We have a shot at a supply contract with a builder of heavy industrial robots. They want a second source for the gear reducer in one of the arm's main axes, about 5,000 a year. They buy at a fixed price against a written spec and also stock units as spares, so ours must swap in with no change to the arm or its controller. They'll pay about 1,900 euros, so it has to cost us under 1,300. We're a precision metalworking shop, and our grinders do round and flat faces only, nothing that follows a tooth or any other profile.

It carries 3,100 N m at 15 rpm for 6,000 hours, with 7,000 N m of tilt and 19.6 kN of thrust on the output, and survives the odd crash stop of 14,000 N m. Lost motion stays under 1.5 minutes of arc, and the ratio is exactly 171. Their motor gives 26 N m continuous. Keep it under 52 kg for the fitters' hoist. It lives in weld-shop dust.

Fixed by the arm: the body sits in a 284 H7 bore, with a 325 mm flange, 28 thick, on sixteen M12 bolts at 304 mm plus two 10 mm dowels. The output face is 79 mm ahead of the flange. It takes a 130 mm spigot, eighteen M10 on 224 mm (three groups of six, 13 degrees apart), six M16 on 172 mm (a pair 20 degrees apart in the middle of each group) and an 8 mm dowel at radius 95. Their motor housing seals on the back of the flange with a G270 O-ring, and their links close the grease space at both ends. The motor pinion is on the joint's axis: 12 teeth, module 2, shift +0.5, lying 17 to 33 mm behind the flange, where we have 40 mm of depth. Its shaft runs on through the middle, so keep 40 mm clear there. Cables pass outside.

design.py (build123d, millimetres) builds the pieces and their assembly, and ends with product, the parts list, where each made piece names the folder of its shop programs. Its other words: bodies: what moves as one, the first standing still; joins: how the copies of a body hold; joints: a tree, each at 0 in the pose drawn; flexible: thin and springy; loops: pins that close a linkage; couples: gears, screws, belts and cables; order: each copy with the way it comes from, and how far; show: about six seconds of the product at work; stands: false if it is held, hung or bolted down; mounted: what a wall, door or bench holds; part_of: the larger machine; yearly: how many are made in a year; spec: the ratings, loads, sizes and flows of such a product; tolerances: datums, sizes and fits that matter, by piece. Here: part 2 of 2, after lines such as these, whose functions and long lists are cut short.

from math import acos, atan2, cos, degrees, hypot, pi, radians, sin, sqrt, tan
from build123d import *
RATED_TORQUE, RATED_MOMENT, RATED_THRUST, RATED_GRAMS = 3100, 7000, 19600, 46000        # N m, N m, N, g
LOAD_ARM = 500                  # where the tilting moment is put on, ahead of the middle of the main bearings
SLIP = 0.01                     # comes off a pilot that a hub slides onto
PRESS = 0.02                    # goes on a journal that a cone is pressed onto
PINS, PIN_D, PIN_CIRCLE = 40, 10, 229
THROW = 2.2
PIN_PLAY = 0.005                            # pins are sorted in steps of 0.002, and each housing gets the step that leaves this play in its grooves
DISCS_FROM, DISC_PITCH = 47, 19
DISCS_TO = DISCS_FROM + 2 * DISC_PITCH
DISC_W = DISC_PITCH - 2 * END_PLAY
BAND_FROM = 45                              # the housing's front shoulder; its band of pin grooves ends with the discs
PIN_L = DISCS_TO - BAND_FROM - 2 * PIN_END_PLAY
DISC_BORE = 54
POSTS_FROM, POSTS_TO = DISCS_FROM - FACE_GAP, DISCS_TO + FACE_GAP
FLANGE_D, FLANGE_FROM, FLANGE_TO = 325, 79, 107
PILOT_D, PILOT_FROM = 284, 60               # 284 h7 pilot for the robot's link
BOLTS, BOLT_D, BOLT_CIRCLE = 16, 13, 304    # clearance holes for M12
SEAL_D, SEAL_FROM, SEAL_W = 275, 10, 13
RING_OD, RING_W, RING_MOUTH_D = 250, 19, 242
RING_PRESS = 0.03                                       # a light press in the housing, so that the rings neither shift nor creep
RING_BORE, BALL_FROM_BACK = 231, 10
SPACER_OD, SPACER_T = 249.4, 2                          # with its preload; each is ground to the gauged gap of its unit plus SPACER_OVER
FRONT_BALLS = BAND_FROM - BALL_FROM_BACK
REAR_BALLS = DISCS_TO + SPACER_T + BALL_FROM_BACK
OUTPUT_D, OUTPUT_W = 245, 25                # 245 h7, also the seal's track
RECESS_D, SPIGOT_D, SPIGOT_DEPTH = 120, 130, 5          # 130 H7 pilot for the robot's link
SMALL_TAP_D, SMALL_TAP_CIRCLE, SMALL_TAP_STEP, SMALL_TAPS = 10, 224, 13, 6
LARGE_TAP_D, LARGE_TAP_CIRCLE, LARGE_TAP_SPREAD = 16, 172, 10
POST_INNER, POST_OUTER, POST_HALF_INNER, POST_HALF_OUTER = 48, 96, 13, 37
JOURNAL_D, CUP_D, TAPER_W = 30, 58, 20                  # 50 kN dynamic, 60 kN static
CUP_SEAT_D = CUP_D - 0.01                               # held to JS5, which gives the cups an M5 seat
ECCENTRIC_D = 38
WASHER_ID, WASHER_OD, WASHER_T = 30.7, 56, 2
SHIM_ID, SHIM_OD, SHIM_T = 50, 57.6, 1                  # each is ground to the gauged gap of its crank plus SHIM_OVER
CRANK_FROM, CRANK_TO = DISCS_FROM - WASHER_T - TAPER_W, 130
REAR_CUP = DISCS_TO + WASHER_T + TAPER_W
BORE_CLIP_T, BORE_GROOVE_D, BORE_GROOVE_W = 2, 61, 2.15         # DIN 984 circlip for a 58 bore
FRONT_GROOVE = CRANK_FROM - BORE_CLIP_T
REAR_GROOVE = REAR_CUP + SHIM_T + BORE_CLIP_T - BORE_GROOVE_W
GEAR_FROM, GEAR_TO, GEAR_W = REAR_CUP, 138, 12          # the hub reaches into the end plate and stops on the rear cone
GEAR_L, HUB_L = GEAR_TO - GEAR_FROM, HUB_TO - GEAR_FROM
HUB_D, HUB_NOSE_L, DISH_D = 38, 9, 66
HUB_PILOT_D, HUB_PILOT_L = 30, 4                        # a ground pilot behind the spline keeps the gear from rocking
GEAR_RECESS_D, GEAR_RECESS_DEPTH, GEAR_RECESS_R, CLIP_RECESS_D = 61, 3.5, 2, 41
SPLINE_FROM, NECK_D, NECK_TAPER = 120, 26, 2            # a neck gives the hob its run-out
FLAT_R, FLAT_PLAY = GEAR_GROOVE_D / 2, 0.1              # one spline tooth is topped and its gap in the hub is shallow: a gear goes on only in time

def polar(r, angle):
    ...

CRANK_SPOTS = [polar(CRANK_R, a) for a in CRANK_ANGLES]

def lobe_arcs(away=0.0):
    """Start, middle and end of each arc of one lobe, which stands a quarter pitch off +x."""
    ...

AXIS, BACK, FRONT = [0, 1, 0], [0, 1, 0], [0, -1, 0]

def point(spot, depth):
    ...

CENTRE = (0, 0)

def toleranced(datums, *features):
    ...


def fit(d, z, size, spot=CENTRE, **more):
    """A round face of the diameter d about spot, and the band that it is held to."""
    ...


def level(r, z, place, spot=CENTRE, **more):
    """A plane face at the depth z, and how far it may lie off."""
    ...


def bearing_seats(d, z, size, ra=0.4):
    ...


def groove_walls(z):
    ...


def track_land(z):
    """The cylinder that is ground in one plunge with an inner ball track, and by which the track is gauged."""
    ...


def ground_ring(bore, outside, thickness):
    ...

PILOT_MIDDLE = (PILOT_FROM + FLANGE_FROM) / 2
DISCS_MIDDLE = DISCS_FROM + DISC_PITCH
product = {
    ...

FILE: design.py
    "tolerances": {
        "Pin housing": toleranced(
            [[RING_OD / 2 - 3, 0, BAND_FROM], [RING_OD / 2, 0, REAR_BALLS]],
            fit(PILOT_D, PILOT_MIDDLE, "h7", position=0.05), fit(SEAL_D, SEAL_FROM + SEAL_W / 2, "H8"), level(RING_OD / 2 - 3, DISCS_TO, 0.05),
            *(fit(RING_OD, z, "JS5", position=0.008, ra=0.8) for z in (FRONT_BALLS, REAR_BALLS)),
            *({"at": [*polar((PIN_CIRCLE + PIN_D) / 2, k * 360 / PINS), DISCS_MIDDLE], "size": "H5", "position": 0.008, "ra": 0.4} for k in range(PINS))),
        "Output carrier": toleranced(
            [[-POST_INNER - 3, 0, POSTS_TO], track_land(POSTS_FROM - 4)["at"]],
            track_land(POSTS_FROM - 4), fit(OUTPUT_D, SEAL_FROM, "h7", position=0.02, ra=0.4), {"at": [0, 0, SPIGOT_DEPTH / 2], "d": SPIGOT_D, "size": "H7"},
            level(POST_OUTER + 4, POSTS_FROM, 0.05), *bearing_seats(CUP_SEAT_D, FRONT_BALLS, "JS5"), *groove_walls(FRONT_GROOVE)),
        "End plate": toleranced(
            [[POST_OUTER, 0, POSTS_TO], track_land(POSTS_TO + 4)["at"]],
            track_land(POSTS_TO + 4), *bearing_seats(CUP_SEAT_D, REAR_BALLS, "JS5"), *groove_walls(REAR_GROOVE + BORE_GROOVE_W)),
        "Cycloid disc": toleranced(
            [[POST_OUTER, 0, 0], *(fit(DISC_BORE, DISC_W / 2, "H5", spot)["at"] for spot in CRANK_SPOTS[:2])],
            level(POST_OUTER, DISC_W, 0.01, ra=0.4), *bearing_seats(DISC_BORE, DISC_W / 2, "H5", ra=0.2),
            *({"at": [*middle, DISC_W / 2], "size": "js5", "position": 0.008, "ra": 0.4} for _, middle, _ in lobe_arcs()[::2])),
        "Ring pin": toleranced([[0, 0, 0]], fit(PIN_D - PIN_PLAY, PIN_L / 2, "js5", ra=0.2), level(0, PIN_L, 0.05)),
        "Main outer ring": toleranced(
            [[RING_OD / 2 - 3, 0, 0], [(RING_OD + RING_PRESS) / 2, 0, RING_W / 2]],
            fit(RING_OD + RING_PRESS, RING_W / 2, "h5", ra=0.4)),
        "Crankshaft": toleranced(
            [[ECCENTRIC_D / 2, 0, DISCS_FROM - CRANK_FROM], [(JOURNAL_D + PRESS) / 2, 0, TAPER_W / 2], [-FLAT_R, 0, SPLINE_FROM + 4 - CRANK_FROM]],
            *(fit(JOURNAL_D + PRESS, z, "h5", ra=0.4) for z in (TAPER_W / 2, REAR_CUP - TAPER_W / 2 - CRANK_FROM)),
            *(fit(ECCENTRIC_D, DISCS_FROM + (k + 0.5) * DISC_PITCH - CRANK_FROM, "h5", (x, 0), position=0.008, ra=0.2) for k, x in enumerate((THROW, -THROW))),
            fit(HUB_PILOT_D - SLIP, GEAR_FROM + HUB_PILOT_L / 2 - CRANK_FROM, "js5", ra=0.4), level(-ECCENTRIC_D / 2, DISCS_TO - CRANK_FROM, 0.05)),
        "Spur gear": toleranced(
            [[HUB_D / 2 - 2, 0, 0], [HUB_PILOT_D / 2, 0, HUB_PILOT_L / 2]],
            fit(HUB_PILOT_D, HUB_PILOT_L / 2, "H5", ra=0.4), level(CLIP_RECESS_D / 2 - 2, HUB_L, 0.05)),
        "Crank washer": ground_ring(WASHER_ID, WASHER_OD, WASHER_T),
        "Crank shim": ground_ring(SHIM_ID, SHIM_OD, SHIM_T),
        "Preload spacer": ground_ring(RING_BORE, SPACER_OD, SPACER_T),
        "together": [["Output carrier", "End plate"]],      # taper holes and crank seats are ground through the screwed pair
    },
    "spec": {
        "grams": RATED_GRAMS,
        "size": [FLANGE_D, GEAR_TO, FLANGE_D],
        "loads": [{"joint": "output", "newton_metres": RATED_TORQUE}, {"on": "Output carrier-1", "newtons": RATED_THRUST, "way": BACK},
                  {"on": "Output carrier-1", "newtons": 1000 * RATED_MOMENT / LOAD_ARM, "way": [0, 0, -1], "at": point(CENTRE, DISCS_MIDDLE - LOAD_ARM)}],
        "mates": [["Pin housing-1", f"PCD {BOLT_CIRCLE}"], ["Output carrier-1", f"PCD {SMALL_TAP_CIRCLE}"], ["Output carrier-1", f"PCD {LARGE_TAP_CIRCLE}"],
                  ["Output carrier-1", f"M{SMALL_TAP_D}"], ["Output carrier-1", f"M{LARGE_TAP_D}"]],
    },
}
